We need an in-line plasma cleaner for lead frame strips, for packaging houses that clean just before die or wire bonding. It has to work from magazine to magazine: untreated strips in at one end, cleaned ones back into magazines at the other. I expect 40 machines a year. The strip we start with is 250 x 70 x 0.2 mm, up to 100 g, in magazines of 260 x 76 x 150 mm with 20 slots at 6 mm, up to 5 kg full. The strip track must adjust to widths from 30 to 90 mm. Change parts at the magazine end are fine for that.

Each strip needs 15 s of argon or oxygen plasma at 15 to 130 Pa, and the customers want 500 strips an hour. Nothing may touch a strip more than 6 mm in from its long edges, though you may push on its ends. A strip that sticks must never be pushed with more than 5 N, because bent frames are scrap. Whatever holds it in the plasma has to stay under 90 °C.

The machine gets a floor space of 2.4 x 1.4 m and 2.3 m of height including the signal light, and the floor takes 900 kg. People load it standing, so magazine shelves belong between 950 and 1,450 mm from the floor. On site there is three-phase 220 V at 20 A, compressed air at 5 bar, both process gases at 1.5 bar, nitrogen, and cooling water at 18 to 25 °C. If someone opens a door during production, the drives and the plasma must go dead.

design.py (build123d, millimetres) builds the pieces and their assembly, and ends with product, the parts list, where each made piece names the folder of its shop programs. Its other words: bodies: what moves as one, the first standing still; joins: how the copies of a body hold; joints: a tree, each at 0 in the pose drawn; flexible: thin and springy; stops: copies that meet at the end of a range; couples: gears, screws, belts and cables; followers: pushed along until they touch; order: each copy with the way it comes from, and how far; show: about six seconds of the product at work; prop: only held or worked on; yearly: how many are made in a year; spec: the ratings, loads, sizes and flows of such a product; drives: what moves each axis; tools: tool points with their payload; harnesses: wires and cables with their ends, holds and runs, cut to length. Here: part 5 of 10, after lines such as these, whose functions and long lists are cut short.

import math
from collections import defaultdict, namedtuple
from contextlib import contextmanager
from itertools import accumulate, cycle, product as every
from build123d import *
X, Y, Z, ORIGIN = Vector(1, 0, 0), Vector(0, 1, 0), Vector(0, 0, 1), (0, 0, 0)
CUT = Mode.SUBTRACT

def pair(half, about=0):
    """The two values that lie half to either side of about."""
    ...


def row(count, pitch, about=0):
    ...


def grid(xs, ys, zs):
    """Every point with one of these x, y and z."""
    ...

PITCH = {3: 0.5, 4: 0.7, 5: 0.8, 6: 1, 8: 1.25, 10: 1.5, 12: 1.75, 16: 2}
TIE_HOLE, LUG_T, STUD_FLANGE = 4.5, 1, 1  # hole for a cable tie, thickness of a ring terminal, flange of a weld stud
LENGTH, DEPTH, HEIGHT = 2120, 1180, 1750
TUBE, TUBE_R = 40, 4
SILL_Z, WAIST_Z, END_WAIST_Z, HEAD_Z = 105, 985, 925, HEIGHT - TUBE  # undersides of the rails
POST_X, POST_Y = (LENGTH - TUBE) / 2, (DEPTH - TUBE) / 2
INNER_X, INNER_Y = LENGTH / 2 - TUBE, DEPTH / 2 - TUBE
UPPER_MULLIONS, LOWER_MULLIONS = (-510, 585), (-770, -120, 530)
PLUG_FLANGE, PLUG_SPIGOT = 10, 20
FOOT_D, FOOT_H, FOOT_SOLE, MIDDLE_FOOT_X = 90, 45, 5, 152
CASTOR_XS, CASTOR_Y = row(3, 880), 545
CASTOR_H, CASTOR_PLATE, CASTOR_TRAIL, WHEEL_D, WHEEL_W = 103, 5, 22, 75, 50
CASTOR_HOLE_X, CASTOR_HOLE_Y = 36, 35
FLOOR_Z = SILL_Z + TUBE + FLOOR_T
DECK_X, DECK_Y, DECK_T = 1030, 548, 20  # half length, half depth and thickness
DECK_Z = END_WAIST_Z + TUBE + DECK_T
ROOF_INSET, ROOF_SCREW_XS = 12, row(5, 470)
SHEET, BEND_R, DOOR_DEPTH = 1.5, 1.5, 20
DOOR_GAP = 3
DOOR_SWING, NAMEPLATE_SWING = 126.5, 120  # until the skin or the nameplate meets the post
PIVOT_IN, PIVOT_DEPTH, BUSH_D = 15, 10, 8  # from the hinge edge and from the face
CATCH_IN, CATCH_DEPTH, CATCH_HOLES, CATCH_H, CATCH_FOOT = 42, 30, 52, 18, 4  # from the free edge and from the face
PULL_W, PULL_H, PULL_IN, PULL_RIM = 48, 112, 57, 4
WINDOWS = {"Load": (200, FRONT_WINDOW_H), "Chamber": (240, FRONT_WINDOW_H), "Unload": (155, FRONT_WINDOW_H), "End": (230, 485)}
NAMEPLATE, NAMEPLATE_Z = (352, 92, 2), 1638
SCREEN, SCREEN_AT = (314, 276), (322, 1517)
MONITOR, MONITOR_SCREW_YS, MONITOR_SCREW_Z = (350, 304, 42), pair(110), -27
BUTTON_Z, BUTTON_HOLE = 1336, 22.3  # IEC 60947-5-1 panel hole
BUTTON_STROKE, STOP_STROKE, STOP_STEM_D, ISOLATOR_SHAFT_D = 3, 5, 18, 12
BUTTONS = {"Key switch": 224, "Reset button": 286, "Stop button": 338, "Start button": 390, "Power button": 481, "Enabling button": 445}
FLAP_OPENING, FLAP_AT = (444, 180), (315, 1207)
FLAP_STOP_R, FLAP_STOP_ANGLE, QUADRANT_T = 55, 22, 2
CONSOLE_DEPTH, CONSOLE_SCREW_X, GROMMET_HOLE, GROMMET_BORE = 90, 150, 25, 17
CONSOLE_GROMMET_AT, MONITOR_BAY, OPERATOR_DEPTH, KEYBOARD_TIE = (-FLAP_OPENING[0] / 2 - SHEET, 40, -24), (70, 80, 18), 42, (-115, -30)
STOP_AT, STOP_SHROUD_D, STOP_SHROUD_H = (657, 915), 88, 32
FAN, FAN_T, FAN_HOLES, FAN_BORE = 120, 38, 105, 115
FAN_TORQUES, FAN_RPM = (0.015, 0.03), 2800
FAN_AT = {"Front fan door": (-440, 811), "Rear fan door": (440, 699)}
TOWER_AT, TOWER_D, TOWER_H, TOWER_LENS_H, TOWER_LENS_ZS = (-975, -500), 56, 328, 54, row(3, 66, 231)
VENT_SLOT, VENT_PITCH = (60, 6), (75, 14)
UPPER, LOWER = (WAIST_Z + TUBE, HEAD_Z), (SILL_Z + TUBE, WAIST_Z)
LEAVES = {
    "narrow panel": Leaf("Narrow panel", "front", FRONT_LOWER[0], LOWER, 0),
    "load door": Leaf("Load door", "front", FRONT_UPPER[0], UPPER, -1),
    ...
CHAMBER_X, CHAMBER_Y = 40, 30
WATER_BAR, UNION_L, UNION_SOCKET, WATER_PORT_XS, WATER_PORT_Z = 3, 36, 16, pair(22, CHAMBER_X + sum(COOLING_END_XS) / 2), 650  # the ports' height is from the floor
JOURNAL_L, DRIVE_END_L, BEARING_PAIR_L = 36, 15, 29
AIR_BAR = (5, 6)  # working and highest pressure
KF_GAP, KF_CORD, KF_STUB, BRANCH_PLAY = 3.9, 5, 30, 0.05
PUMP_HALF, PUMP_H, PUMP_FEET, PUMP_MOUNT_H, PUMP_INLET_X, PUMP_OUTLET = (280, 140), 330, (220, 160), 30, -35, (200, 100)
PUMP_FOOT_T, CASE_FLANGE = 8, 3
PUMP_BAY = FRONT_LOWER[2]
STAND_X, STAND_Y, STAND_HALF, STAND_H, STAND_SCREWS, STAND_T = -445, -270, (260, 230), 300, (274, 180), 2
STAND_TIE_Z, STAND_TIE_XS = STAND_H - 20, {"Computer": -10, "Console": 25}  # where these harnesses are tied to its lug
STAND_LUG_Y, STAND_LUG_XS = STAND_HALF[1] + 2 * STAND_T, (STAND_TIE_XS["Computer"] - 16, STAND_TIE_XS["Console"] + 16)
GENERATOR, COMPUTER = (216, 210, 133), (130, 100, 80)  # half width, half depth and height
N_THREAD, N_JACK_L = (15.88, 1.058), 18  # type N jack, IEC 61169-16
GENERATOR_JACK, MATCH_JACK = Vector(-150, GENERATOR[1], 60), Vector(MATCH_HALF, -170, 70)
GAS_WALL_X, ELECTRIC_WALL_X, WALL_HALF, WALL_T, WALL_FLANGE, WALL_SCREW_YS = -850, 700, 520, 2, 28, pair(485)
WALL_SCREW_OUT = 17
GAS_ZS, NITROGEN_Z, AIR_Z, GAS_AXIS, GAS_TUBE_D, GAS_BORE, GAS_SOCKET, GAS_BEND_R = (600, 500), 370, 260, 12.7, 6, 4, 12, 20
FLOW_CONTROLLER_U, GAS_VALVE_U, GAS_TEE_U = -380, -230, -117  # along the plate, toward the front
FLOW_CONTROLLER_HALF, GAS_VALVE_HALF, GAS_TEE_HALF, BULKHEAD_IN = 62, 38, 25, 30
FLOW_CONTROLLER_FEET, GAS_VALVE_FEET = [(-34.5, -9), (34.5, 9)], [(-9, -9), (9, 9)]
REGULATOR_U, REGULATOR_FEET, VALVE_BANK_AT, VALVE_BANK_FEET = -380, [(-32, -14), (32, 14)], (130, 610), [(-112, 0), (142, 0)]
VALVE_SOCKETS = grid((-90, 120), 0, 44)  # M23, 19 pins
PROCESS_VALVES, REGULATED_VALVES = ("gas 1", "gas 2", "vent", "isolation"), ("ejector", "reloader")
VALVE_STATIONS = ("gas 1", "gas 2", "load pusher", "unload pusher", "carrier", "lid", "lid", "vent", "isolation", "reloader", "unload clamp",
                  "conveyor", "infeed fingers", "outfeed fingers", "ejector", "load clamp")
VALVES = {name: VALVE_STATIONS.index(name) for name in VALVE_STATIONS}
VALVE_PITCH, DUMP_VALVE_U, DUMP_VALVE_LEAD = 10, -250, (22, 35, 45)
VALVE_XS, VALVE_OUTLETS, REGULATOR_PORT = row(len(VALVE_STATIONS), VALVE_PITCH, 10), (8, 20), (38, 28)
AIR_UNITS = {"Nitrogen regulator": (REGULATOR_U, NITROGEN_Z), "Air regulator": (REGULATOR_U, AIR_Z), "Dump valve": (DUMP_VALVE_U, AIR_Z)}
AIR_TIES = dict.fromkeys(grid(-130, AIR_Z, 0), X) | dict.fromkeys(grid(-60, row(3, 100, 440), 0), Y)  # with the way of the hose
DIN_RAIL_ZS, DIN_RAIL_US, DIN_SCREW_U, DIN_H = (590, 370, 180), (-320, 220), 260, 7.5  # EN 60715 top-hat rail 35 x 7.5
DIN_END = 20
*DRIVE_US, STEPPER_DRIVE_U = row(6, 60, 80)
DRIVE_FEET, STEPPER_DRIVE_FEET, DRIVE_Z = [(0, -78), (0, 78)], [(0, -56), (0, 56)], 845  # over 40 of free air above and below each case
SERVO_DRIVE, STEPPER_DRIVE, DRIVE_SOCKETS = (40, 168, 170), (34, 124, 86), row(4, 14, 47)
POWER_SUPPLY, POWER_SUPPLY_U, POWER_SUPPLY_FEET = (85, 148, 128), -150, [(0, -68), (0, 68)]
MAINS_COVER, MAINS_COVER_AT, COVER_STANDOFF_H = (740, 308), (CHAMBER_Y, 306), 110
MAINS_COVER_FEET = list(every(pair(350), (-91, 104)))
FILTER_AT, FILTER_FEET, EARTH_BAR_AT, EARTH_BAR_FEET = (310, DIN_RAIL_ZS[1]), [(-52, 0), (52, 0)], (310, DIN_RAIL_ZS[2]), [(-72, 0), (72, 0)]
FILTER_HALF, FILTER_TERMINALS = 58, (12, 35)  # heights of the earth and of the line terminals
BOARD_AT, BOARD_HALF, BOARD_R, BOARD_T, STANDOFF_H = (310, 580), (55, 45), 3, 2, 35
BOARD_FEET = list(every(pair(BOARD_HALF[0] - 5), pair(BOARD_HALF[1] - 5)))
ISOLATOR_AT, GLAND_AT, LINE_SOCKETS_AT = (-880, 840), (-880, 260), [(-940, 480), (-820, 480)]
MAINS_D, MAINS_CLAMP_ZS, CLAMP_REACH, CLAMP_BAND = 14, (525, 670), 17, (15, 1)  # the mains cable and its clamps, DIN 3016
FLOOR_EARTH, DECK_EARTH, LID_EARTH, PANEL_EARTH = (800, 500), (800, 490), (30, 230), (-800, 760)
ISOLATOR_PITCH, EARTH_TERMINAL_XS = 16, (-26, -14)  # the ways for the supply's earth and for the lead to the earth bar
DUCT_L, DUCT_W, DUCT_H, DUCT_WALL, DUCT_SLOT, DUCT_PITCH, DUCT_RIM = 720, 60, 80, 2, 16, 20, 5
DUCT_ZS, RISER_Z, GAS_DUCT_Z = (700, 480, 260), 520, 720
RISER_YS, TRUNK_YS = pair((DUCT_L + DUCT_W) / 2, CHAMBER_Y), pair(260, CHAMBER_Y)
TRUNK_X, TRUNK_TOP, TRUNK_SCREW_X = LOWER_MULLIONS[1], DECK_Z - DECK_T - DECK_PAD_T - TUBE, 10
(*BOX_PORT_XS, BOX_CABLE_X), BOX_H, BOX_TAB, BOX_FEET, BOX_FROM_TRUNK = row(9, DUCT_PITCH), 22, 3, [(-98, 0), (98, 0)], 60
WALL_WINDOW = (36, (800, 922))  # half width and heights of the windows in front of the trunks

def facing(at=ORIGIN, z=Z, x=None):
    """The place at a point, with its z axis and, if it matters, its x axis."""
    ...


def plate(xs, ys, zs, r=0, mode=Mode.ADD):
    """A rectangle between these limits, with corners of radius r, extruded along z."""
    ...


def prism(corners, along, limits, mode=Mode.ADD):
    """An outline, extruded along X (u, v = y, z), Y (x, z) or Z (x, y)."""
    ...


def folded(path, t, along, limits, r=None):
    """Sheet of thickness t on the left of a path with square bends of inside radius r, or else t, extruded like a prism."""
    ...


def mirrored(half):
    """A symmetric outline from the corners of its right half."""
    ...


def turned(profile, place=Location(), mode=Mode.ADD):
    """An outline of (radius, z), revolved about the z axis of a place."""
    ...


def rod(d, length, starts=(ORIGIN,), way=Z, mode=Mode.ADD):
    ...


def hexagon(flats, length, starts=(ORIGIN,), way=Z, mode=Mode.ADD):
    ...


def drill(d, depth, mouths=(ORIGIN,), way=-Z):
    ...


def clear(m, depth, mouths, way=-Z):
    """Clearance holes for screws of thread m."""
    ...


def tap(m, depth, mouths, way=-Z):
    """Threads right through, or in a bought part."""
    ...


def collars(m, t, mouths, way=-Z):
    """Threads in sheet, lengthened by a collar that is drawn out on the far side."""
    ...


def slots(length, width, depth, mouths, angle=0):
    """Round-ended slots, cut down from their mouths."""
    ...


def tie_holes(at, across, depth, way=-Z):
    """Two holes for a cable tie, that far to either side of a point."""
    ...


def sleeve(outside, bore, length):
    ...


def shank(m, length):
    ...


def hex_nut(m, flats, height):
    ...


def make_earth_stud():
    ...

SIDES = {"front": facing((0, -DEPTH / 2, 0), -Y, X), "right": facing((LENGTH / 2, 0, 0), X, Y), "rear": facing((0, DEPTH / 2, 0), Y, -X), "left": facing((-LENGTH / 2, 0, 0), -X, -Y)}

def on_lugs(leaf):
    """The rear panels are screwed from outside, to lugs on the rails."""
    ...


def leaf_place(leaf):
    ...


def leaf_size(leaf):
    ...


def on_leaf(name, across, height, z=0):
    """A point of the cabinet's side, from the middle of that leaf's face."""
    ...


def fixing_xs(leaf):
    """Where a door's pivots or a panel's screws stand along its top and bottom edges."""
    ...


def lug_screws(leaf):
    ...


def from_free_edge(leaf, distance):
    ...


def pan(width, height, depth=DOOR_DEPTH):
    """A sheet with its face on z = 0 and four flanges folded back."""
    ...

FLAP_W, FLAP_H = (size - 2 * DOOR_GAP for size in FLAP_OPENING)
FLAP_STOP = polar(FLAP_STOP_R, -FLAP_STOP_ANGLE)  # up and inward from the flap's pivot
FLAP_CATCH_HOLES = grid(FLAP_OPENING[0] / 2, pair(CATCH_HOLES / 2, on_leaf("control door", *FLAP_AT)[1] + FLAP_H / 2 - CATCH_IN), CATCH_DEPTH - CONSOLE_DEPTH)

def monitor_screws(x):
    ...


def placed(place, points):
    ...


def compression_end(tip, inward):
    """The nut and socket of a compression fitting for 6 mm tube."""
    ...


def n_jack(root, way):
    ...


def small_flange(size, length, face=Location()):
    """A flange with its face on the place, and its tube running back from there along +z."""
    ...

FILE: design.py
def make_dry_pump():
    (x, y), (outlet_x, outlet_z) = PUMP_HALF, PUMP_OUTLET
    with BuildPart() as pump:
        prism(mirrored([(y, PUMP_FOOT_T), (y, PUMP_H, 25)]), X, pair(x))
        for foot_x in pair(PUMP_FEET[0]):
            plate(pair(22, foot_x), pair(PUMP_FEET[1] + 20), (0, PUMP_FOOT_T), 6)
        clear(8, PUMP_FOOT_T, grid(*map(pair, PUMP_FEET), PUMP_FOOT_T))
        small_flange(40, KF_STUB, facing((PUMP_INLET_X, 0, PUMP_H + KF_STUB), -Z))
        small_flange(25, KF_STUB, facing((outlet_x, y + KF_STUB, outlet_z), -Y))
        with Locations(*grid(pair(x), 0, row(9, 24, 170))):
            Box(6, 200, 10, mode=CUT)  # cooling grilles
        plate((-240, -140), (-y - 3, -y), (200, 270))  # keypad and sockets
        with Locations(facing((70, 0, PUMP_H + 12), Y)):
            Torus(16, 4)  # lifting eye
    return pump.part


def make_pump_mount():
    with BuildPart() as mount:
        rod(40, PUMP_MOUNT_H)
        shank(8, 23)
        tap(8, 9, [(0, 0, PUMP_MOUNT_H)])
    return mount.part

# ======================================== Generator, gas plate and electrical plate ========================================


def feet(holes, at=(0, 0), z=0):
    return [(at[0] + x, at[1] + y, z) for x, y in holes]


def case_feet(case, z):
    return grid(pair(case[0] + 10), pair(case[1] - 30), z)


def unit_case(case):
    """An instrument case on two mounting flanges."""
    x, y, height = case
    plate(pair(x), pair(y), (0, height), 3)
    plate(pair(x + 20), pair(y - 15), (0, CASE_FLANGE), 3)
    clear(5, CASE_FLANGE, case_feet(case, CASE_FLANGE))


def make_generator_stand():
    (x, y), top = STAND_HALF, STAND_H - STAND_T
    with BuildPart() as stand:
        folded([(-x - 26, 0), (-x, 0), (-x, top), (x, top), (x, 0), (x + 26, 0)], STAND_T, Y, pair(y))
        folded([(y - STAND_T, top), (STAND_LUG_Y, top), (STAND_LUG_Y, STAND_TIE_Z - 10)], STAND_T, X, STAND_LUG_XS)
        clear(5, STAND_T, grid(pair(STAND_SCREWS[0]), pair(STAND_SCREWS[1]), STAND_T))
        collars(5, STAND_T, case_feet(GENERATOR, STAND_H))
        for at in grid(list(STAND_TIE_XS.values()), STAND_LUG_Y, STAND_TIE_Z):
            tie_holes(at, X * 8, STAND_T, Y)
    return stand.part


def make_rf_generator():
    x, y, height = GENERATOR
    with BuildPart() as generator:
        unit_case(GENERATOR)
        plate((-180, -60), (-y, 2 - y), (60, 110), mode=CUT)  # display
        with Locations(*grid(row(12, 16, 90), pair(y), height / 2)):
            Box(6, 4, 90, mode=CUT)  # vents
        n_jack(GENERATOR_JACK, Y)
        plate((-100, -60), (y, y + 6), (55, 67))  # control socket
    return generator.part


def make_computer():
    x, y, height = COMPUTER
    with BuildPart() as computer:
        unit_case(COMPUTER)
        with Locations(*grid(row(15, 16), 0, height)):
            Box(9, 2 * y, 24, mode=CUT)  # fins
    return computer.part


DUCT_FEET = [(x - TRUNK_X + TRUNK_SCREW_X - DUCT_L / 2, 0) for x in LOWER_MULLIONS[1:]]
GAS_DUCT = Pos(-CHAMBER_Y, GAS_DUCT_Z)
CABINET_DUCTS = [Pos(CHAMBER_Y, z) for z in DUCT_ZS] + [facing((y, RISER_Z, 0), Z, Y) for y in RISER_YS]


def mounting_wall(hand, ducts):
    """Stands between floor and deck, with y the height from the ground and z toward its doors."""
    top = DECK_Z - DECK_T
    folded([(FLOOR_Z, WALL_FLANGE), (FLOOR_Z, -WALL_T), (top, -WALL_T), (top, WALL_FLANGE)], WALL_T, X, pair(WALL_HALF))
    clear(5, top - FLOOR_Z, grid(WALL_SCREW_YS, top, WALL_SCREW_OUT), -Y)
    for y in TRUNK_YS:
        plate(pair(WALL_WINDOW[0], hand * y), WALL_WINDOW[1], (-WALL_T, 0), 10, CUT)
    collars(4, WALL_T, [hole for place in ducts for hole in placed(place, feet(DUCT_FEET))])


def make_gas_plate():
    with BuildPart() as wall:
        mounting_wall(-1, [GAS_DUCT])
        for z in GAS_ZS:
            clear(4, WALL_T, feet(FLOW_CONTROLLER_FEET, (FLOW_CONTROLLER_U, z)) + feet(GAS_VALVE_FEET, (GAS_VALVE_U, z)))
        collars(4, WALL_T, [hole for at in AIR_UNITS.values() for hole in feet(REGULATOR_FEET, at)] + feet(VALVE_BANK_FEET, VALVE_BANK_AT))
        for at, way in AIR_TIES.items():
            tie_holes(at, Z.cross(way) * 7, WALL_T)
    return wall.part


def inline_ends(half, axis=GAS_AXIS):
    rod(10, 2 * (half - GAS_SOCKET), [(GAS_SOCKET - half, 0, axis)], X)
    compression_end((-half, 0, axis), X)
    compression_end((half, 0, axis), -X)
    drill(4, 2 * half, [(-half, 0, axis)], X)


def make_flow_controller():
    with BuildPart() as controller:
        plate(pair(40), pair(14.25), (0, 26))
        plate(pair(38), pair(13.5), (26, 122), 2)
        plate(pair(13), pair(5), (122, 128), 2)  # socket
        inline_ends(FLOW_CONTROLLER_HALF)
        tap(4, 7, feet(FLOW_CONTROLLER_FEET), Z)
    return controller.part


def make_gas_valve():
    with BuildPart() as valve:
        plate(pair(14.25), pair(14.25), (0, 26))
        turned([(0, 26), (11, 26), (11, 38), (17, 38), (17, 70), (15, 72), (0, 72)])
        inline_ends(GAS_VALVE_HALF)
        tap(4, 7, feet(GAS_VALVE_FEET), Z)
    return valve.part


def make_gas_tee():
    with BuildPart() as tee:
        Box(14, 14, 14)
        rod(10, GAS_TEE_HALF - GAS_SOCKET, way=-Y)
        inline_ends(GAS_TEE_HALF, 0)
        compression_end((0, -GAS_TEE_HALF, 0), Y)
        drill(3.9, GAS_TEE_HALF, way=-Y)
    return tee.part


def make_gas_inlet():
    with BuildPart() as union:
        hexagon(17, 6)
        rod(12, BULKHEAD_IN + 12, [(0, 0, -BULKHEAD_IN)])
        compression_end((0, 0, 12 + GAS_SOCKET), -Z)
        drill(4, BULKHEAD_IN + 12, [(0, 0, 12)])
        drill(GAS_TUBE_D, GAS_SOCKET, [(0, 0, -BULKHEAD_IN)], Z)
    return union.part


def make_air_inlet():
    with BuildPart() as union:
        hexagon(17, 8)
        rod(12, BULKHEAD_IN + 12, [(0, 0, -BULKHEAD_IN)])
        drill(8, BULKHEAD_IN + 12, [(0, 0, 12)])
    return union.part


def make_bulkhead_nut():
    return hex_nut(12, 17, 5)


def gas_tube(between):
    return sleeve(GAS_TUBE_D, GAS_BORE, between + 2 * GAS_SOCKET)


def make_inlet_tube():
    return gas_tube(DEPTH / 2 - BULKHEAD_IN + FLOW_CONTROLLER_U - FLOW_CONTROLLER_HALF)


def make_link_tube():
    return gas_tube(GAS_VALVE_U - GAS_VALVE_HALF - FLOW_CONTROLLER_U - FLOW_CONTROLLER_HALF)


def make_branch_tube():
    run, rise = GAS_TEE_U - GAS_VALVE_U - GAS_VALVE_HALF + GAS_SOCKET, GAS_ZS[0] - GAS_ZS[1] - GAS_TEE_HALF + GAS_SOCKET
    with BuildPart() as tube:
        with BuildLine():
            FilletPolyline((0, 0), (run, 0), (run, rise), radius=GAS_BEND_R)
        with BuildSketch(Plane.YZ):
            Circle(GAS_TUBE_D / 2)
            Circle(GAS_BORE / 2, mode=CUT)
        sweep()
    return tube.part


def regulator(bowl):
    with BuildPart() as unit:
        plate(pair(40), pair(22), (0, 2), 3)  # bracket
        plate(pair(22), pair(20), (2, 50), 4)
        rod(32, 50, [(0, 20, 28)], Y)  # knob
        rod(38, 14, [(0, 0, 50)])  # gauge
        rod(14, 2 * REGULATOR_PORT[0], [(-REGULATOR_PORT[0], 0, REGULATOR_PORT[1])], X)  # tube fittings
        if bowl:
            rod(38, bowl, [(0, -20, 28)], -Y)
        clear(4, 2, feet(REGULATOR_FEET, z=2))
    return unit.part


def make_air_regulator():
    return regulator(70)


def make_nitrogen_regulator():
    return regulator(0)


def make_dump_valve():
    """Without current, or locked off by hand, it shuts the supply and vents the valve bank; it fills it again slowly."""
    reach, height = REGULATOR_PORT
    with BuildPart() as valve:
        plate(pair(40), pair(22), (0, 2), 3)  # bracket
        plate(pair(22), pair(20), (2, 56), 4)
        plate((-10, DUMP_VALVE_LEAD[0]), (20, 50), (14, 52), 2)  # solenoid and position switch
        rod(14, 2 * reach, [(-reach, 0, height)], X)  # tube fittings
        rod(20, 45, [(0, -20, height)], -Y)  # silencer
        plate(pair(15), pair(4), (56, 74), 2)  # lock-out knob
        drill(7, 8, [(0, 4, 66)], -Y)  # for a padlock
        clear(4, 2, feet(REGULATOR_FEET, z=2))
    return valve.part


def make_valve_bank():
    (left, _), (right, _) = VALVE_BANK_FEET
    with BuildPart() as bank:
        plate((left - 8, right + 8), pair(20), (0, 4), 3)
        plate((left + 8, right - 8), pair(45), (0, 28), 2)
        for name, k in VALVES.items():
            xs = (VALVE_XS[k] - 4.7, VALVE_XS[k + VALVE_STATIONS.count(name) - 1] + 4.7)
            top = 78 if name in REGULATED_VALVES else 58
            plate(xs, pair(22), (28, top))
            plate(xs, (-40, 22 if name in PROCESS_VALVES else 40), (28, top - 4))  # coils
            if name in REGULATED_VALVES:
                rod(9, 25, [(VALVE_XS[k], -40, 38)], -Y)  # knob of the regulator under the valve
        rod(23, 16, VALVE_SOCKETS, -Z)
        drill(4, 10, grid(VALVE_XS, 45, VALVE_OUTLETS), -Y)
        drill(8, 14, [(left + 8, 0, 14)], X)  # inlet
        clear(4, 4, feet(VALVE_BANK_FEET, z=4))
    return bank.part


DIN_MIDDLE = sum(DIN_RAIL_US) / 2
DIN_FEET = [(-DIN_SCREW_U, 0), (DIN_SCREW_U, 0)]
# What is screwed to the electrical plate: piece, places, holes, thickness under the heads
SCREWED_ELECTRICS = [
    ("Top hat rail", [(DIN_MIDDLE, z) for z in DIN_RAIL_ZS], DIN_FEET, 1),
    ("Servo drive", [(u, DRIVE_Z) for u in DRIVE_US], DRIVE_FEET, 4),
    ("Stepper drive", [(STEPPER_DRIVE_U, DRIVE_Z)], STEPPER_DRIVE_FEET, 4),
    ("Power supply", [(POWER_SUPPLY_U, DRIVE_Z)], POWER_SUPPLY_FEET, 4),
    ("Mains filter", [FILTER_AT], FILTER_FEET, 2),
    ("Earth bar", [EARTH_BAR_AT], EARTH_BAR_FEET, 4),
]


def make_electrical_plate():
    with BuildPart() as wall:
        mounting_wall(1, CABINET_DUCTS)
        collars(4, WALL_T, [hole for _, places, holes, _ in SCREWED_ELECTRICS for at in places for hole in feet(holes, at)])
        collars(3, WALL_T, feet(BOARD_FEET, BOARD_AT))
        collars(4, WALL_T, feet(MAINS_COVER_FEET, MAINS_COVER_AT))
    return wall.part


def make_mains_cover():
    """Closes the bay between the ducts over filter, breakers, contactors and mains terminals; it takes a tool to remove."""
    with BuildPart() as cover:
        pan(*MAINS_COVER, COVER_STANDOFF_H - DUCT_H)
        clear(4, SHEET, feet(MAINS_COVER_FEET))
        slots(*VENT_SLOT, SHEET, grid(row(8, VENT_PITCH[0]), [y for middle in pair(110) for y in row(3, VENT_PITCH[1], middle)], 0))
    return cover.part


def make_cover_standoff():
    with BuildPart() as standoff:
        hexagon(8, COVER_STANDOFF_H)
        shank(4, 8)
        tap(4, 10, [(0, 0, COVER_STANDOFF_H)])
    return standoff.part


def make_top_hat_rail():
    with BuildPart() as rail:
        prism(mirrored([(13.5, 0), (13.5, DIN_H - 1), (17.5, DIN_H - 1), (17.5, DIN_H), (12.5, DIN_H), (12.5, 1)]), X, pair((DIN_RAIL_US[1] - DIN_RAIL_US[0]) / 2))
        clear(4, 1, feet(DIN_FEET, z=1))
    return rail.part


def make_wiring_duct():
    """With its lid on; the lid is pierced over the screws."""
    with BuildPart() as duct:
        plate(pair(DUCT_L / 2), pair(DUCT_W / 2), (0, DUCT_H))
        plate(pair(DUCT_L / 2), pair(DUCT_W / 2 - DUCT_WALL), (DUCT_WALL, DUCT_H - DUCT_WALL), mode=CUT)
        with Locations(*grid(row(DUCT_L // DUCT_PITCH - 1, DUCT_PITCH), 0, DUCT_H / 2)):
            Box(DUCT_SLOT, DUCT_W, DUCT_H - 2 * DUCT_RIM, mode=CUT)
        clear(4, DUCT_WALL, feet(DUCT_FEET, z=DUCT_WALL))
        drill(10, DUCT_WALL, feet(DUCT_FEET, z=DUCT_H))
    return duct.part


def book_drive(width, height, depth, holes):
    with BuildPart() as drive:
        plate(pair(width / 2), pair(height / 2), (0, 4))
        plate(pair(width / 2), pair(height / 2 - 12), (4, depth - 10))
        plate(pair(width / 4), pair(height / 4), (depth - 10, depth))  # display and bus sockets
        with Locations(*grid(0, 12 - height / 2, DRIVE_SOCKETS)):
            Box(width - 8, 4, 10, mode=CUT)  # sockets for supplies, motor and signals
        clear(4, 4, feet(holes, z=4))
    return drive.part


def make_servo_drive():
    return book_drive(*SERVO_DRIVE, DRIVE_FEET)


def make_stepper_drive():
    return book_drive(*STEPPER_DRIVE, STEPPER_DRIVE_FEET)


def make_power_supply():
    return book_drive(*POWER_SUPPLY, POWER_SUPPLY_FEET)


def make_mains_filter():
    with BuildPart() as case:
        plate(pair(60), pair(20), (0, 2), 3)
        plate(pair(44), pair(FILTER_HALF - 12), (0, 80), 3)
        plate(pair(24), pair(FILTER_HALF), (4, 44))  # terminals
        clear(4, 2, feet(FILTER_FEET, z=2))
    return case.part


EARTH_BAR_WAYS = grid(row(7, DUCT_PITCH), 6, 11)


def make_earth_bar():
    with BuildPart() as bar:
        plate(pair(78), pair(6), (0, 4))
        plate(pair(66), pair(6), (4, 16))
        drill(5, 12, EARTH_BAR_WAYS, -Y)
        clear(4, 4, feet(EARTH_BAR_FEET, z=4))
    return bar.part


def make_earth_terminal():
    """Takes the supply's protective earth, ahead of all switches, and stands on the mains panel's earth stud."""
    with BuildPart() as block:
        plate((-32, 8), pair(6), (0, 4))
        plate((-32, -8), pair(6), (4, 16))
        drill(5, 12, grid(EARTH_TERMINAL_XS, 6, 11), -Y)
        rod(7, 3, grid(EARTH_TERMINAL_XS, 0, 16))  # clamping screws
        clear(5, 4, [ORIGIN], Z)
    return block.part


def make_sensor_box():
    with BuildPart() as box:
        plate(pair(104), pair(12), (0, BOX_TAB), 4)
        plate(pair(92), pair(12), (0, BOX_H), 3)
        drill(8, 7, grid((*BOX_PORT_XS, BOX_CABLE_X), 0, BOX_H))
        clear(4, BOX_TAB, feet(BOX_FEET, z=BOX_TAB))
    return box.part


def make_interlock_board():
    with BuildPart() as board:
        plate(pair(BOARD_HALF[0]), pair(BOARD_HALF[1]), (0, BOARD_T), BOARD_R)
        drill(3.2, BOARD_T, feet(BOARD_FEET, z=BOARD_T))
    return board.part


def make_standoff():
    with BuildPart() as standoff:
        hexagon(5.5, STANDOFF_H)
        shank(3, 6)
        tap(3, 5.5, [(0, 0, STANDOFF_H)])
    return standoff.part


# Devices on top-hat rails: width, height, depth of the shoulders, depth in all, and the terminals a side in the tier at each height
TIERS, BLOCK_TIERS = row(3, 10, 40), (14, 36)
DIN_DEVICES = {
    "Controller": (130, 100, 55, 70, dict.fromkeys(TIERS, 26)),
    "Signal module": (70, 100, 55, 70, dict.fromkeys(TIERS, 14)),
    "Analogue module": (45, 100, 55, 70, dict.fromkeys(TIERS, 9)),
    "Safety relay": (90, 100, 90, 110, dict.fromkeys(TIERS, 18)),
    "Three pole breaker": (53.4, 85, 44, 68, {25: 3}),
    "Two pole breaker": (35.6, 85, 44, 68, {25: 2}),
    "Contactor": (45, 85, 68, 97, {30: 3, 62: 6}),
    "Mains terminals": (223.2, 48, 48, 56, dict.fromkeys(BLOCK_TIERS, 36)),
    "Signal terminals": (156, 48, 48, 56, dict.fromkeys(BLOCK_TIERS, 30)),
    "Safety terminals": (104, 48, 48, 56, dict.fromkeys(BLOCK_TIERS, 20)),
    "End clamp": (9.5, 50, 24, 33, {14: 1}),
}
DIN_ROWS = [
    ["Safety relay", "Controller", "Analogue module", *["Signal module"] * 3],
    ["Three pole breaker", "Three pole breaker", *["Two pole breaker"] * 3, *["Contactor"] * 3, "Safety terminals"],
    ["Mains terminals", "Signal terminals"],
]


def din_device(name):
    """The rail's face is z = 0; the device's lips take its flanges."""
    width, height, shoulder, depth, tiers = DIN_DEVICES[name]
    with BuildPart() as device:
        prism(mirrored([(17.6, 0), (17.6, -1.1), (16, -1.1), (16, -5.5), (height / 2, -5.5), (height / 2, shoulder), (0.27 * height, shoulder), (0.27 * height, depth)]), X, pair(width / 2))
        for z, ways in tiers.items():
            with Locations(*grid(row(ways, width / ways), pair(height / 2), z)):
                Box(min(0.6 * width / ways, 8), 8, 6, mode=CUT)
        if "breaker" in name:
            drill(6.5, 2.5, grid(row(ways, width / ways), pair(height / 2 - 9), shoulder))  # over the terminal screws
            prism([(-6, depth), (6, depth), (13, depth + 7, 1), (7, depth + 10, 1)], X, pair(width / 2 - 3))
    return device.part


def make_controller():
    return din_device("Controller")


def make_signal_module():
    return din_device("Signal module")


def make_analogue_module():
    return din_device("Analogue module")


def make_safety_relay():
    return din_device("Safety relay")


def make_three_pole_breaker():
    return din_device("Three pole breaker")


def make_two_pole_breaker():
    return din_device("Two pole breaker")


def make_contactor():
    return din_device("Contactor")


def make_safety_terminals():
    return din_device("Safety terminals")


def make_mains_terminals():
    return din_device("Mains terminals")


def make_signal_terminals():
    return din_device("Signal terminals")


def make_end_clamp():
    return din_device("End clamp")


def make_isolator_handle():
    with BuildPart() as handle:
        plate(pair(32), pair(32), (0, 6), 4)
        rod(22, 14, way=-Z)
        drill(ISOLATOR_SHAFT_D + 0.2, 20, [(0, 0, 6)])
    return handle.part


def make_isolator_knob():
    with BuildPart() as knob:
        rod(50, 12, [(0, 0, 6)])
        plate(pair(6), pair(25), (18, 34), 3)
        drill(8, 12, [(6, 14, 26)], -X)  # for a padlock
        rod(ISOLATOR_SHAFT_D, 19, [(0, 0, 6)], -Z)
    return knob.part


def make_isolator_block():
    with BuildPart() as block:
        plate(pair(29), pair(29), (-56, 0), 4)
        tap(22, 14, [ORIGIN])
        with Locations(*grid(row(3, ISOLATOR_PITCH), pair(29), -42)):
            Box(8, 16, 8, mode=CUT)  # terminals
    return block.part


def make_line_socket():
    with BuildPart() as socket:
        rod(30, 3)
        rod(22, 28, [(0, 0, -14)])
        drill(18, 10, [(0, 0, 14)])
    return socket.part


def make_mains_gland():
    with BuildPart() as gland:
        hexagon(33, 6)
        turned([(0, -10), (12.5, -10), (12.5, 9), (16, 9), (16, 24), (11, 30), (0, 30)])
        drill(14, 40, [(0, 0, 30)])
    return gland.part


def make_weld_stud():
    return make_earth_stud()


def make_cable_clamp():
    width, band = CLAMP_BAND
    eye = [(CLAMP_REACH, -width / 2, MAINS_D / 2 + band)]
    with BuildPart() as clamp:
        plate((-width / 2, CLAMP_REACH), pair(width / 2), (0, 2 * band))
        rod(MAINS_D + 2 * band, width, eye, Y)
        drill(MAINS_D, width, eye, Y)
        clear(5, 2 * band, [ORIGIN], Z)
    return clamp.part


def make_gland_nut():
    return hex_nut(25, 32, 6)


# ======================================== Materials and bought units ========================================

STEEL, PANEL_STEEL, GALVANISED, SHAFT_STEEL = "mild steel S235", "steel DC01", "galvanised steel DX51D", "hardened shaft steel"
ALUMINIUM, SHEET_ALUMINIUM, STAINLESS, GAS_STEEL, FKM = "aluminium 6061-T6", "aluminium 5052-H32", "stainless steel 304", "stainless steel 316L", "rubber FKM"
PAINT, ANODISED, BLACK = "#d6d8db paint", "anodised aluminium", "black plastic"
TOWER = "signal tower 56 mm, red, amber and green, with buzzer, 24 V 5 W"
LID_CYLINDER = "air cylinder ISO 15552, bore 40, stroke 125, with pilot check valves, meter-out throttles and reed switches"
STRIP_GUIDE = "miniature profile rail guide size 15, preloaded block with wipers, 21 N m in pitch and yaw, rail with stop pins"
ADVANCE_CYLINDER = "round air cylinder ISO 6432, bore 16, stroke 80, cushioned, with reed switches"
GUIDED_CYLINDER = "compact guided air cylinder, bore 20, stroke 20, with reed switches"
RODLESS_CYLINDER = "rodless air cylinder with guide, bore 10, with shock absorbers of 5 mm stroke and reed switches"
PUSHER_CYLINDER = "rodless air cylinder with guide, bore 16, with reed switches"
AXIAL_FAN = "axial fan 120 x 120 x 38, brushless motor 24 V 7 W, 2800 rpm, 185 m3/h, inlet grille, holes tapped M4"
ISOLATOR = "main isolator switch 32 A, 3-pole, lockable, centre fixing 22 mm"
ISOLATION_VALVE = "vacuum angle valve KF40, air cylinder bore 50 to open, spring closed"
VENT_VALVE = "vacuum angle valve KF16, air cylinder bore 25 to open, spring closed, inlet for 6 mm tube"
PROFILE_RAIL = "profile rail guide size 20, square block with wipers and grease nipple"
BALL_SCREW = "ball screw 16 x 10 with flange nut and wipers, ends machined for size 12 supports"
SERVO = "AC servo motor 230 V 200 W, 60 mm flange, 0.64 N m, 3000 rpm, with encoder"
BRAKE_SERVO = "AC servo motor 230 V 400 W, 60 mm flange, 1.27 N m, 3000 rpm, with encoder and 24 V brake"
INDUCTIVE_SENSOR = "inductive sensor M8 with lock nut, flush, 1.5 mm, PNP 24 V"
STEPPER = "stepper motor NEMA 17, 48 long, 0.5 N m holding, 24 V 1.7 A"


def thread(is_male, d, pitch, start, end):
    return {"male": is_male, "d": d, "pitch": pitch, "from": list(start), "to": list(end)}


def male(*sizes):
    return thread(True, *sizes)


def female(*sizes):
    return thread(False, *sizes)


def tapped(m, depth, mouths, way=-Z):
    return [female(m, PITCH[m], mouth, Vector(mouth) + way * depth) for mouth in mouths]


def made(folder, material, finish, *threads):
    return {"folder": folder, "material": material, "finish": finish} | ({"threads": list(threads)} if threads else {})


def bought(name, material, finish, grams, *threads):
    return {"bought": name, "material": material, "finish": finish, "grams": grams} | ({"threads": list(threads)} if threads else {})


def fastener(name):
    return {"bought": name, "material": "stainless steel A2", "finish": "stainless"}


PANEL_THREAD, BULKHEAD_THREAD = male(22, 1.5, ORIGIN, (0, 0, -14)), male(12, 1, ORIGIN, (0, 0, -BULKHEAD_IN))
JOURNAL_THREAD = male(12, 1, (0, 0, -JOURNAL_L), (0, 0, -BEARING_PAIR_L))


# ======================================== Fitting ========================================

PLACES, BODIES = defaultdict(list), defaultdict(list)  # of each piece's copies; the copies of each body
JOINS, JOINTS, STOPS, COUPLES, FOLLOWERS, DRIVES, TOOLS, ORDER = ([] for _ in range(8))


def location(where):
    return where if isinstance(where, Location) else Location(where)


def numbers(vector):
    return [round(value, 4) + 0 for value in vector]


def toward(z, points, x=None):
    """The places at these points whose z axes point one way."""
    return [facing(point, z, x) for point in points]


def join(how, copies, others):
    """Joins each of the copies to each of the others."""
    JOINS.extend([a, b, how] for a, b in every(*([names] if isinstance(names, str) else names for names in (copies, others))))


class Site:
    """A place in the machine, with the body that rides there and the list of steps by which pieces are fitted to it."""

    def __init__(self, place=Location(), body="frame", steps=ORDER):
        self.place, self.body, self.steps = place, body, steps

    def at(self, where):
        return Site(self.place * location(where), self.body, self.steps)

    def riding(self, other):
        return Site(self.place, other.body, self.steps)

    def point(self, where):
        return numbers((self.place * location(where)).position)

    def vector(self, way):
        return (self.place * Location(way)).position - self.place.position

    def step(self, names, way, **how):
        """The way leads from the copies' places outward: one move, or a list of moves."""
        if isinstance(way, list):
            how["path"] = [numbers(self.vector(move)) for move in way]
        elif way is not None:
            how.update({"from": numbers(self.vector(way).normalized()), "travel": round(way.length, 1)})
        self.steps.append({"put": list(names), **how})

    def copies(self, piece, places):
        first = len(PLACES[piece])
        PLACES[piece] += [self.place * location(place) for place in places]
        names = [f"{piece}-{k + 1}" for k in range(first, len(PLACES[piece]))]
        BODIES[self.body] += names
        return names

    def put(self, piece, where=ORIGIN, way=Z * 100, **how):
        """Fits one copy, or one at each of a list of places, in a step; gives the name or the names."""
        names = self.copies(piece, where if isinstance(where, list) else [where])
        self.step(names, way, **how)
        return names if isinstance(where, list) else names[0]

    def also(self, piece, where=ORIGIN):
        """Another part of the bought unit that was put last."""
        names = self.copies(piece, where if isinstance(where, list) else [where])
        self.steps[-1]["put"] += names
        return names if isinstance(where, list) else names[0]

    def fit(self, piece, points, z=Z, travel=30, *moves):
        """Copies that come in along their own z axes, after the moves if there are any."""
        return self.put(piece, toward(z, points), [z * travel, *moves] if moves else z * travel)

    def screws(self, m, length, points, z=Z, head="Cap"):
        return self.fit(f"{head} screw M{m}x{length}", points, z, length + 15)

    def buttons(self, m, length, points, z=Z):
        return self.screws(m, length, points, z, "Button")

    @contextmanager
    def aside(self, group, way):
        """Builds a group on the bench and then brings it in."""
        bench = Site(self.place, self.body, [])
        yield bench
        self.steps.append({"group": group, "steps": bench.steps})
        self.step([f"@{group}"], way)

    def joint(self, name, kind, axis, limits=None, at=ORIGIN, **more):
        """The same place, on a new body of that name that moves on this one."""
        JOINTS.append({"name": name, "type": kind, "on": self.body, "moves": name, "at": self.point(at), "axis": numbers(self.vector(axis)), **({"range": list(limits)} if limits else {}), **more})
        return Site(self.place, name, self.steps)

    def stop(self, at, *between):
        STOPS.append({"joint": self.body, "at": at, "between": list(between)})

    def drive(self, case, output, rated, peak, speed, brake=False):
        DRIVES.append({"joint": self.body, "by": [case, output], "rated": rated, "peak": peak, "speed": speed, "brake": brake})

    def air_drive(self, cylinder, piston, bore, speed, stops, count=1, bars=AIR_BAR):
        """Rated at the working pressure, with the peak at the highest; the cylinder's ends are the stops."""
        rated, peak = (round(count * bar / 10 * math.pi * bore**2 / 4) for bar in bars)
        self.drive(cylinder, piston, rated, peak, speed)
        for end in stops:
            self.stop(end, piston, cylinder)

    def tool(self, on, at, payload_kg):
        TOOLS.append({"on": on, "at": self.point(at), "payload_kg": payload_kg})


# ======================================== Fitting the cabinet ========================================

RAILS = {
    "front": {"Front sill": SILL_Z, "Front waist rail": WAIST_Z, "Front head rail": HEAD_Z},
    "rear": {"Rear sill": SILL_Z, "Rear waist rail": WAIST_Z, "Rear head rail": HEAD_Z},
    "end": {"End sill": SILL_Z, "End waist rail": END_WAIST_Z, "End head rail": HEAD_Z},
}


def rail_place(side, underside):
    return SIDES[side] * Pos(0, underside + TUBE / 2, -TUBE / 2)


def weld_long_side(jig, side, hand):
    """The front (-1) or rear (1) of the frame; gives its posts and its rails."""
    y, out = hand * POST_Y, Y * (100 * hand)
    posts = jig.put("Corner post", toward(X, grid(pair(POST_X), y, (SILL_Z + PLUG_FLANGE + HEIGHT) / 2), Z), out)
    sill, waist, head = rails = [jig.put(piece, rail_place(side, z), out) for piece, z in RAILS[side].items()]
    join("weld", rails, posts)
    join("weld", jig.put("Lower mullion", toward(X, grid(LOWER_MULLIONS, y, sum(LOWER) / 2), Z), out), [sill, waist])
    join("weld", jig.put("Upper mullion", toward(X, grid(UPPER_MULLIONS, y, sum(UPPER) / 2), Z), out), [waist, head])
    for way, z in ((-Z, SILL_Z + PLUG_FLANGE), (Z, HEIGHT)):
        for plug, post in zip(jig.fit("Post plug", grid(pair(POST_X), y, z), way), posts):
            join("weld", plug, post)
    join("weld", jig.put("Foot bush", (MIDDLE_FOOT_X, y, SILL_Z), -Z * 60), sill)
    join("weld", jig.put("Castor pad", toward(Z, grid(CASTOR_XS, hand * INNER_Y, SILL_Z), X * -hand), -Z * 60), sill)
    for leaf in (leaf for leaf in LEAVES.values() if leaf.side == side and on_lugs(leaf)):
        for rail, up in zip((sill, waist) if leaf.heights == LOWER else (waist, head), (1, -1)):
            seats = toward(Z, grid(fixing_xs(leaf), -up * (leaf_size(leaf)[1] / 2 + DOOR_GAP), 0), X * up)
            join("weld", jig.at(leaf_place(leaf)).put("Panel lug", seats), rail)
    return posts, rails


def weld_frame(machine):
    rear_posts, rear_rails = weld_long_side(machine, "rear", 1)
    lower_mullions = [f"Lower mullion-{k + 1}" for k in range(2 * len(LOWER_MULLIONS))]
    ends = [[machine.put(piece, rail_place(side, z), -Y * 100) for piece, z in RAILS["end"].items()] for side in ("left", "right")]
    pad_z = DECK_Z - DECK_T
    low, high, top = (machine.put(f"{kind} member", toward(Z, grid(xs, 0, z + TUBE / 2), Y), -Y * 100)
                      for kind, xs, z in (("Cross", LOWER_MULLIONS, SILL_Z), ("Deck", LOWER_MULLIONS, TRUNK_TOP), ("Cross", UPPER_MULLIONS, HEAD_Z)))
    with machine.aside("front of the frame", -Y * 200) as jig:
        front_posts, front_rails = weld_long_side(jig, "front", -1)
    for rails, *posts in zip(ends, front_posts, rear_posts):
        join("weld", rails, posts)
    join("weld", low, [front_rails[0], rear_rails[0]])
    join("weld", top, [front_rails[2], rear_rails[2]])
    for k, (member, pad) in enumerate(zip(high, machine.put("Deck pad", grid(LOWER_MULLIONS, 0, pad_z), Z * 900))):
        join("weld", member, [pad, *lower_mullions[k :: len(LOWER_MULLIONS)]])
    bearers = machine.put("Pump bearer", grid(sum(PUMP_BAY) / 2, pair(PUMP_FEET[1], CHAMBER_Y), SILL_Z + TUBE / 2), -Z * 60)
    join("weld", bearers, low[1:])
    join("weld", machine.put("Floor", (0, 0, FLOOR_Z), [Z * 20, X * LENGTH]), [*low, *bearers, ends[0][0], ends[1][0]])
    machine.buttons(5, 10, [(*FLOOR_EARTH, FLOOR_Z + LUG_T)])


def fit_feet(machine):
    for k, point in enumerate(grid((-POST_X, MIDDLE_FOOT_X, POST_X), pair(POST_Y), 0)):
        with machine.at(point).aside(f"foot {k + 1}", -Z * 50) as foot:
            base = foot.put("Foot base")
            join("press", foot.also("Foot stud"), base)
            foot.put("Foot nut", facing((0, 0, SILL_Z), -Z))
    for k, (x, hand) in enumerate(every(CASTOR_XS, (-1, 1))):
        castor, axle = machine.at(facing((x, hand * CASTOR_Y, SILL_Z), Z, X * -hand)), (0, CASTOR_TRAIL, WHEEL_D / 2 - CASTOR_H)
        castor.put("Castor fork", way=-Z * 30)
        castor.joint(f"castor wheel {k + 1}", "hinge", X, at=axle).also("Castor wheel", facing(axle, X))
        castor.screws(6, 16, grid(pair(CASTOR_HOLE_X), pair(CASTOR_HOLE_Y), -CASTOR_PLATE), -Z)


def fit_roof(machine):
    roof = machine.at((0, 0, HEIGHT + SHEET))
    with roof.aside("roof", Z * 100) as bench:
        bench.put("Roof", (0, 0, -SHEET))
        tower = bench.at((*TOWER_AT, 0))
        tower.put("Tower base")
        for colour, z in zip(("Green", "Amber", "Red"), TOWER_LENS_ZS):
            tower.also(f"{colour} lamp", (0, 0, z))
        tower.fit("Panel nut", [(0, 0, -SHEET)], -Z)
    roof.buttons(4, 8, grid(ROOF_SCREW_XS, pair(POST_Y), 0) + grid(pair(POST_X), 0, 0))
    machine.put("Lifting eye", grid(pair(POST_X), pair(POST_Y), HEIGHT + PLUG_FLANGE))


# The moving part of each operator, with its joint and its travel, and whether it latches
OPERATORS = {
    **{f"{name} button": (f"{name} cap", "slide", BUTTON_STROKE, False) for name in ("Reset", "Stop", "Start", "Enabling")},
    "Key switch": ("Key barrel", "hinge", 90, True),
    "Emergency stop": ("Mushroom head", "slide", STOP_STROKE, True),
    "Isolator handle": ("Isolator knob", "hinge", 90, True),
}


def fit_operator(seat, piece):
    case = seat.put(piece)
    if piece == "Power button":
        seat.also("Power off key")
    elif piece in OPERATORS:
        moving, kind, travel, latches = OPERATORS[piece]
        seat.joint(moving.lower(), kind, -Z, (0, travel), **({"holds_by": [f"{moving}-1", case]} if latches else {})).also(moving)


def fit_panel_device(panel, piece, point, nut="Panel nut"):
    fit_operator(panel.at(point), piece)
    panel.fit(nut, [(point[0], point[1], -SHEET)], -Z, 60)


def fit_catch(edge):
    seat = edge.at((0, DOOR_GAP, -CATCH_DEPTH))
    catch = seat.put("Door catch", way=Z * 60)
    seat.buttons(4, 10, grid(pair(CATCH_HOLES / 2), -CATCH_FOOT, 0), -Y)
    return catch

def fit_console(door, skin):
    """Screen, buttons, their cover, and the keyboard flap."""
    screen = door.at(on_leaf("control door", *SCREEN_AT, -SHEET))
    join("weld", screen.put("Monitor bracket", [facing(out * (MONITOR[0] / 2), Z, out) for out in (-X, X)], -Z * 60), skin)  # spot welds
    screen.put("Monitor", way=-Z * 60)
    for out in (-X, X):
        screen.buttons(4, 8, monitor_screws(out.X * (MONITOR[0] / 2 + SHEET)), out)
    for piece, x in BUTTONS.items():
        fit_panel_device(door, piece, on_leaf("control door", x, BUTTON_Z))
    middle = on_leaf("control door", *FLAP_AT)
    hatch, pivot = door.at(middle), Vector(0, PIVOT_IN - FLAP_H / 2, -PIVOT_DEPTH)
    flap, edge = hatch.joint("keyboard flap", "hinge", X, (0, 90), pivot, holds_by="hand"), facing((-FLAP_W / 2, FLAP_H / 2 - CATCH_IN, 0), Z, Y)
    with hatch.aside("console", -Z * 120) as console:
        cover = console.at(facing((0, -middle[1], -CONSOLE_DEPTH), -Z, -X))
        shell = cover.put("Console cover")
        join("snap", cover.fit("Console grommet", [CONSOLE_GROMMET_AT], -X), shell)
        catch = fit_catch(console.at(edge))
        cover.at(X * SHEET).fit("Nut M4", FLAP_CATCH_HOLES, X)
        with console.riding(flap).aside("flap", Z * 100) as bench:
            leaf = bench.put("Keyboard flap")
            join("weld", bench.put("Flap lip", facing((0, FLAP_H / 2, 0), Y), Y * 30), leaf)
            quadrants = bench.put("Flap quadrant", toward(X, [pivot + X * x for x in pair(FLAP_W / 2 - SHEET - QUADRANT_T / 2)]), -Z * 40)
            join("weld", quadrants, leaf)
            flap.stop(0, leaf, catch)
            for out in (-X, X):
                join("press", bench.put("Pivot bush", facing(pivot + out * (FLAP_W / 2), -out), out * 20), leaf)
            join("glue", bench.put("Keyboard", facing((0, 0, -SHEET), -Z), -Z * 100), leaf)
        for out, quadrant in zip((-X, X), quadrants):
            for piece, offset in (("Pivot screw", ORIGIN), ("Stay screw", (0, *FLAP_STOP))):
                wall = pivot + offset + out * (FLAP_OPENING[0] / 2)
                screw, = console.fit(piece, [wall], -out, 16, -Z * 45, Y * 250)
                console.fit("Nut M5", [wall + out * SHEET], out)
        flap.stop(90, quadrant, screw)
    for out in (-Y, Y):
        door.buttons(3, 6, grid(pair(CONSOLE_SCREW_X, middle[0]), out.Y * leaf_size(LEAVES["control door"])[1] / 2, -PIVOT_DEPTH - 2), out)


def furnish(name, leaf, skin):
    """What a door or panel carries."""
    piece = LEAVES[name].piece
    window = piece.split()[0]
    if window in WINDOWS and LEAVES[name].hinge:
        join("glue", leaf.put(f"{window} pane", (0, 0, -SHEET), -Z * 60), skin)
    elif piece in FAN_AT:
        fan = leaf.at(on_leaf(name, *FAN_AT[piece]))
        rotor = fan.joint(name.removesuffix(" door"), "hinge", -Z)
        rotor.drive(fan.put("Fan", (0, 0, -SHEET), -Z * 60), rotor.also("Fan impeller", (0, 0, -SHEET)), *FAN_TORQUES, FAN_RPM * 6)
        fan.put("Fan guard")
        fan.buttons(4, 10, grid(pair(FAN_HOLES / 2), pair(FAN_HOLES / 2), 2))
    elif name == "control door":
        fit_console(leaf, skin)
    elif name == "stop door":
        leaf.put("Stop shroud", on_leaf(name, *STOP_AT))
        fit_panel_device(leaf, "Emergency stop", on_leaf(name, *STOP_AT, 2))
    elif name == "mains panel":
        fit_operator(leaf.at(on_leaf(name, *ISOLATOR_AT)), "Isolator handle")
        leaf.put("Isolator block", on_leaf(name, *ISOLATOR_AT, -SHEET), -Z * 40)
        fit_panel_device(leaf, "Mains gland", on_leaf(name, *GLAND_AT), "Gland nut")
        earth = leaf.at(facing(on_leaf(name, *PANEL_EARTH, -SHEET), -Z))
        join("weld", earth.put("Earth stud", way=Z * 30), skin)
        earth.fit("Earth terminal", [(0, 0, STUD_FLANGE)])
        earth.fit("Nut M5", [(0, 0, STUD_FLANGE + 4)])
        for z in MAINS_CLAMP_ZS:
            clamp = leaf.at(facing(on_leaf(name, GLAND_AT[0] - CLAMP_REACH, z, -SHEET), -Z))
            join("weld", clamp.put("Weld stud", way=Z * 30), skin)
            clamp.fit("Cable clamp", [(0, 0, STUD_FLANGE)])
            clamp.fit("Nut M5", [(0, 0, STUD_FLANGE + 2 * CLAMP_BAND[1])])
        for at in LINE_SOCKETS_AT:
            fit_panel_device(leaf, "Line socket", on_leaf(name, *at))
    elif name == "exhaust panel":
        for x in WATER_PORT_XS:
            fit_panel_device(leaf, "Water port", on_leaf(name, -x, WATER_PORT_Z), "Bulkhead nut")
    elif name == "inlet panel":
        for z in (*GAS_ZS, NITROGEN_Z, AIR_Z):
            fit_panel_device(leaf, "Air inlet" if z == AIR_Z else "Gas inlet", on_leaf(name, GAS_AXIS - GAS_WALL_X, z), "Bulkhead nut")
    if name == "unload door":
        join("glue", leaf.put("Nameplate", (0, NAMEPLATE_Z - sum(UPPER) / 2, 0)), skin)


def fit_leaf(machine, name):
    leaf = LEAVES[name]
    drawn = next(other for other in LEAVES.values() if other.piece == leaf.piece)  # a door of the other hand hangs upside down
    site, half = machine.at(leaf_place(leaf)), leaf_size(leaf)[1] / 2

    def fixings(out, beyond=0):
        return grid(fixing_xs(leaf), out.Y * (half + beyond), -PIVOT_DEPTH)

    def press_in(bench, bush, skin):
        for out in (-Y, Y):
            join("press", bench.put(bush, toward(-out, fixings(out)), out * 20), skin)

    if not leaf.hinge:
        with site.aside(name, Z * 100) as bench:
            skin = bench.put(leaf.piece)
            if not on_lugs(leaf):
                press_in(bench, "Panel spacer", skin)
            furnish(name, bench, skin)
        if on_lugs(leaf):
            site.buttons(5, 10, lug_screws(leaf))
        else:
            for out in (-Y, Y):
                site.fit("Button screw M5x10", fixings(out, -SHEET), -out, half, -Z * 45)
        return
    edge, pull_x = (from_free_edge(leaf, CATCH_IN), half, 0), from_free_edge(leaf, PULL_IN)
    catch = fit_catch(site.at(edge))
    door = site.joint(name, "hinge", Y * leaf.hinge, (0, NAMEPLATE_SWING if name == "unload door" else DOOR_SWING), fixings(-Y)[0])
    with door.aside(name, Z * 150) as bench:
        skin = bench.put(leaf.piece, Rot(0, 0, 0 if leaf.hinge == drawn.hinge else 180))
        door.stop(0, skin, catch)
        press_in(bench, "Pivot bush", skin)
        furnish(name, bench, skin)
    behind = 10 + (CONSOLE_DEPTH if name == "control door" else 0)
    for out in (-Y, Y):
        site.fit("Pivot screw", fixings(out, DOOR_GAP), -out, 20, -Z * behind, -out * (half - 20), X * (pull_x - fixing_xs(leaf)[0]), Z * (behind + 60))
    join("snap", door.put("Door pull", (pull_x, 0, 0), Z * 30), skin)


# ======================================== Fitting the supplies ========================================


def fit_wall(wall, out):
    """The screws of a mounting plate's flange, into the floor (-Y) or the deck (Y)."""
    height = FLOOR_Z + WALL_T if out.Y < 0 else DECK_Z - DECK_T - WALL_T
    wall.fit("Button screw M5x10", grid(WALL_SCREW_YS, height, WALL_SCREW_OUT), -out, 60)


def fit_duct(seat):
    seat.put("Wiring duct")
    seat.fit("Button screw M4x8", feet(DUCT_FEET, z=DUCT_WALL), Z, DUCT_H + 20)


def fit_gas_plate(wall):
    outlet = FLOW_CONTROLLER_U + FLOW_CONTROLLER_HALF - GAS_SOCKET, GAS_VALVE_U + GAS_VALVE_HALF - GAS_SOCKET
    controllers, valves = [], []
    with wall.aside("gas plate", Y * 1700) as bench:
        bench.put("Gas plate")
        for z in GAS_ZS:
            controllers.append(bench.put("Flow controller", (FLOW_CONTROLLER_U, z, 0)))
            link = bench.fit("Link tube", [(outlet[0], z, GAS_AXIS)], X)
            valves.append(bench.put("Gas valve", (GAS_VALVE_U, z, 0), [X * 20, Z * 150]))
            join("crimp", link, [controllers[-1], valves[-1]])
            bench.buttons(4, 8, feet(FLOW_CONTROLLER_FEET, (FLOW_CONTROLLER_U, z), -WALL_T) + feet(GAS_VALVE_FEET, (GAS_VALVE_U, z), -WALL_T), -Z)
        with bench.aside("gas mixer", [X * 20, Z * 150]) as mixer:
            tee = mixer.put("Gas tee", (GAS_TEE_U, GAS_ZS[0], GAS_AXIS))
            join("crimp", mixer.put("Link tube", facing((outlet[1], GAS_ZS[0], GAS_AXIS), X), -X * 30), [tee, valves[0]])
            join("crimp", mixer.put("Branch tube", (outlet[1], GAS_ZS[1], GAS_AXIS), -Y * 30), [tee, valves[1]])
        for piece, at in AIR_UNITS.items():
            bench.put(piece, (*at, 0), Z * 150)
            bench.buttons(4, 8, feet(REGULATOR_FEET, at, 2))
        bench.put("Valve bank", (*VALVE_BANK_AT, 0), Z * 150)
        bench.buttons(4, 8, feet(VALVE_BANK_FEET, VALVE_BANK_AT, 4))
        fit_duct(bench.at(GAS_DUCT))
    inlets = wall.put("Inlet tube", toward(X, grid(BULKHEAD_IN - GAS_SOCKET - DEPTH / 2, GAS_ZS, GAS_AXIS)), -X * 200)
    for k, (tube, controller) in enumerate(zip(inlets, controllers)):
        join("crimp", tube, [controller, f"Gas inlet-{k + 1}"])
    fit_wall(wall, -Y)


def fit_electrical_plate(wall):
    with wall.aside("electrical plate", Y * 1700) as bench:
        bench.put("Electrical plate")
        for piece, places, holes, thickness in SCREWED_ELECTRICS:
            bench.put(piece, [(*at, 0) for at in places], Z * 200)
            bench.buttons(4, 8, [hole for at in places for hole in feet(holes, at, thickness)])
        for k, (devices, z) in enumerate(zip(DIN_ROWS, DIN_RAIL_ZS)):
            edge = DIN_RAIL_US[1] - DIN_END
            for piece in ("End clamp", *devices, "End clamp"):
                width = DIN_DEVICES[piece][0]
                device = bench.put(piece, (edge - width / 2, z, DIN_H), -X * (edge + WALL_HALF + 10))
                edge -= width
                if piece == "End clamp":
                    join("clamp", device, f"Top hat rail-{k + 1}")
        for place in CABINET_DUCTS:
            fit_duct(bench.at(place))
        bench.fit("Standoff", feet(BOARD_FEET, BOARD_AT))
        bench.fit("Cover standoff", feet(MAINS_COVER_FEET, MAINS_COVER_AT))
        bench.put("Interlock board", (*BOARD_AT, STANDOFF_H), Z * 200)
        bench.buttons(3, 6, feet(BOARD_FEET, BOARD_AT, STANDOFF_H + BOARD_T))
    fit_wall(wall, -Y)


def fit_mains_cover(wall):
    face = wall.at((*MAINS_COVER_AT, COVER_STANDOFF_H + SHEET))
    face.put("Mains cover", way=Z * 400)
    face.buttons(4, 8, feet(MAINS_COVER_FEET))


def fit_generator(machine):
    stand, way = machine.at((STAND_X, STAND_Y, FLOOR_Z)), [Z * 10, -Y * 600]
    stand.put("Computer", way=way)
    stand.buttons(5, 10, case_feet(COMPUTER, CASE_FLANGE))
    stand.put("Generator stand", way=way)
    stand.buttons(5, 10, grid(*map(pair, STAND_SCREWS), STAND_T))
    stand.put("RF generator", (0, 0, STAND_H), way)
    stand.buttons(5, 10, case_feet(GENERATOR, STAND_H + CASE_FLANGE))
    stand.fit("Coax plug", [GENERATOR_JACK + (0, N_JACK_L, STAND_H)], Y)


FLANGE_NAMES = {16: "Small", 25: "Exhaust", 40: "Large"}


def put_ring(face, size):
    """The centring ring on a flange, whose face looks along the site's z."""
    face.put(f"{FLANGE_NAMES[size]} centring ring", (0, 0, KF_GAP / 2), Z * 20)


def put_clamp(face, size, flanges, *moves):
    middle = face.at((0, 0, KF_GAP / 2))
    jaw, nut_jaw = (middle.put(f"{FLANGE_NAMES[size]} clamp {half}", way=[way * 45, *moves]) for half, way in (("jaw", Y), ("nut jaw", -Y)))
    join("clamp", [jaw, nut_jaw], flanges)
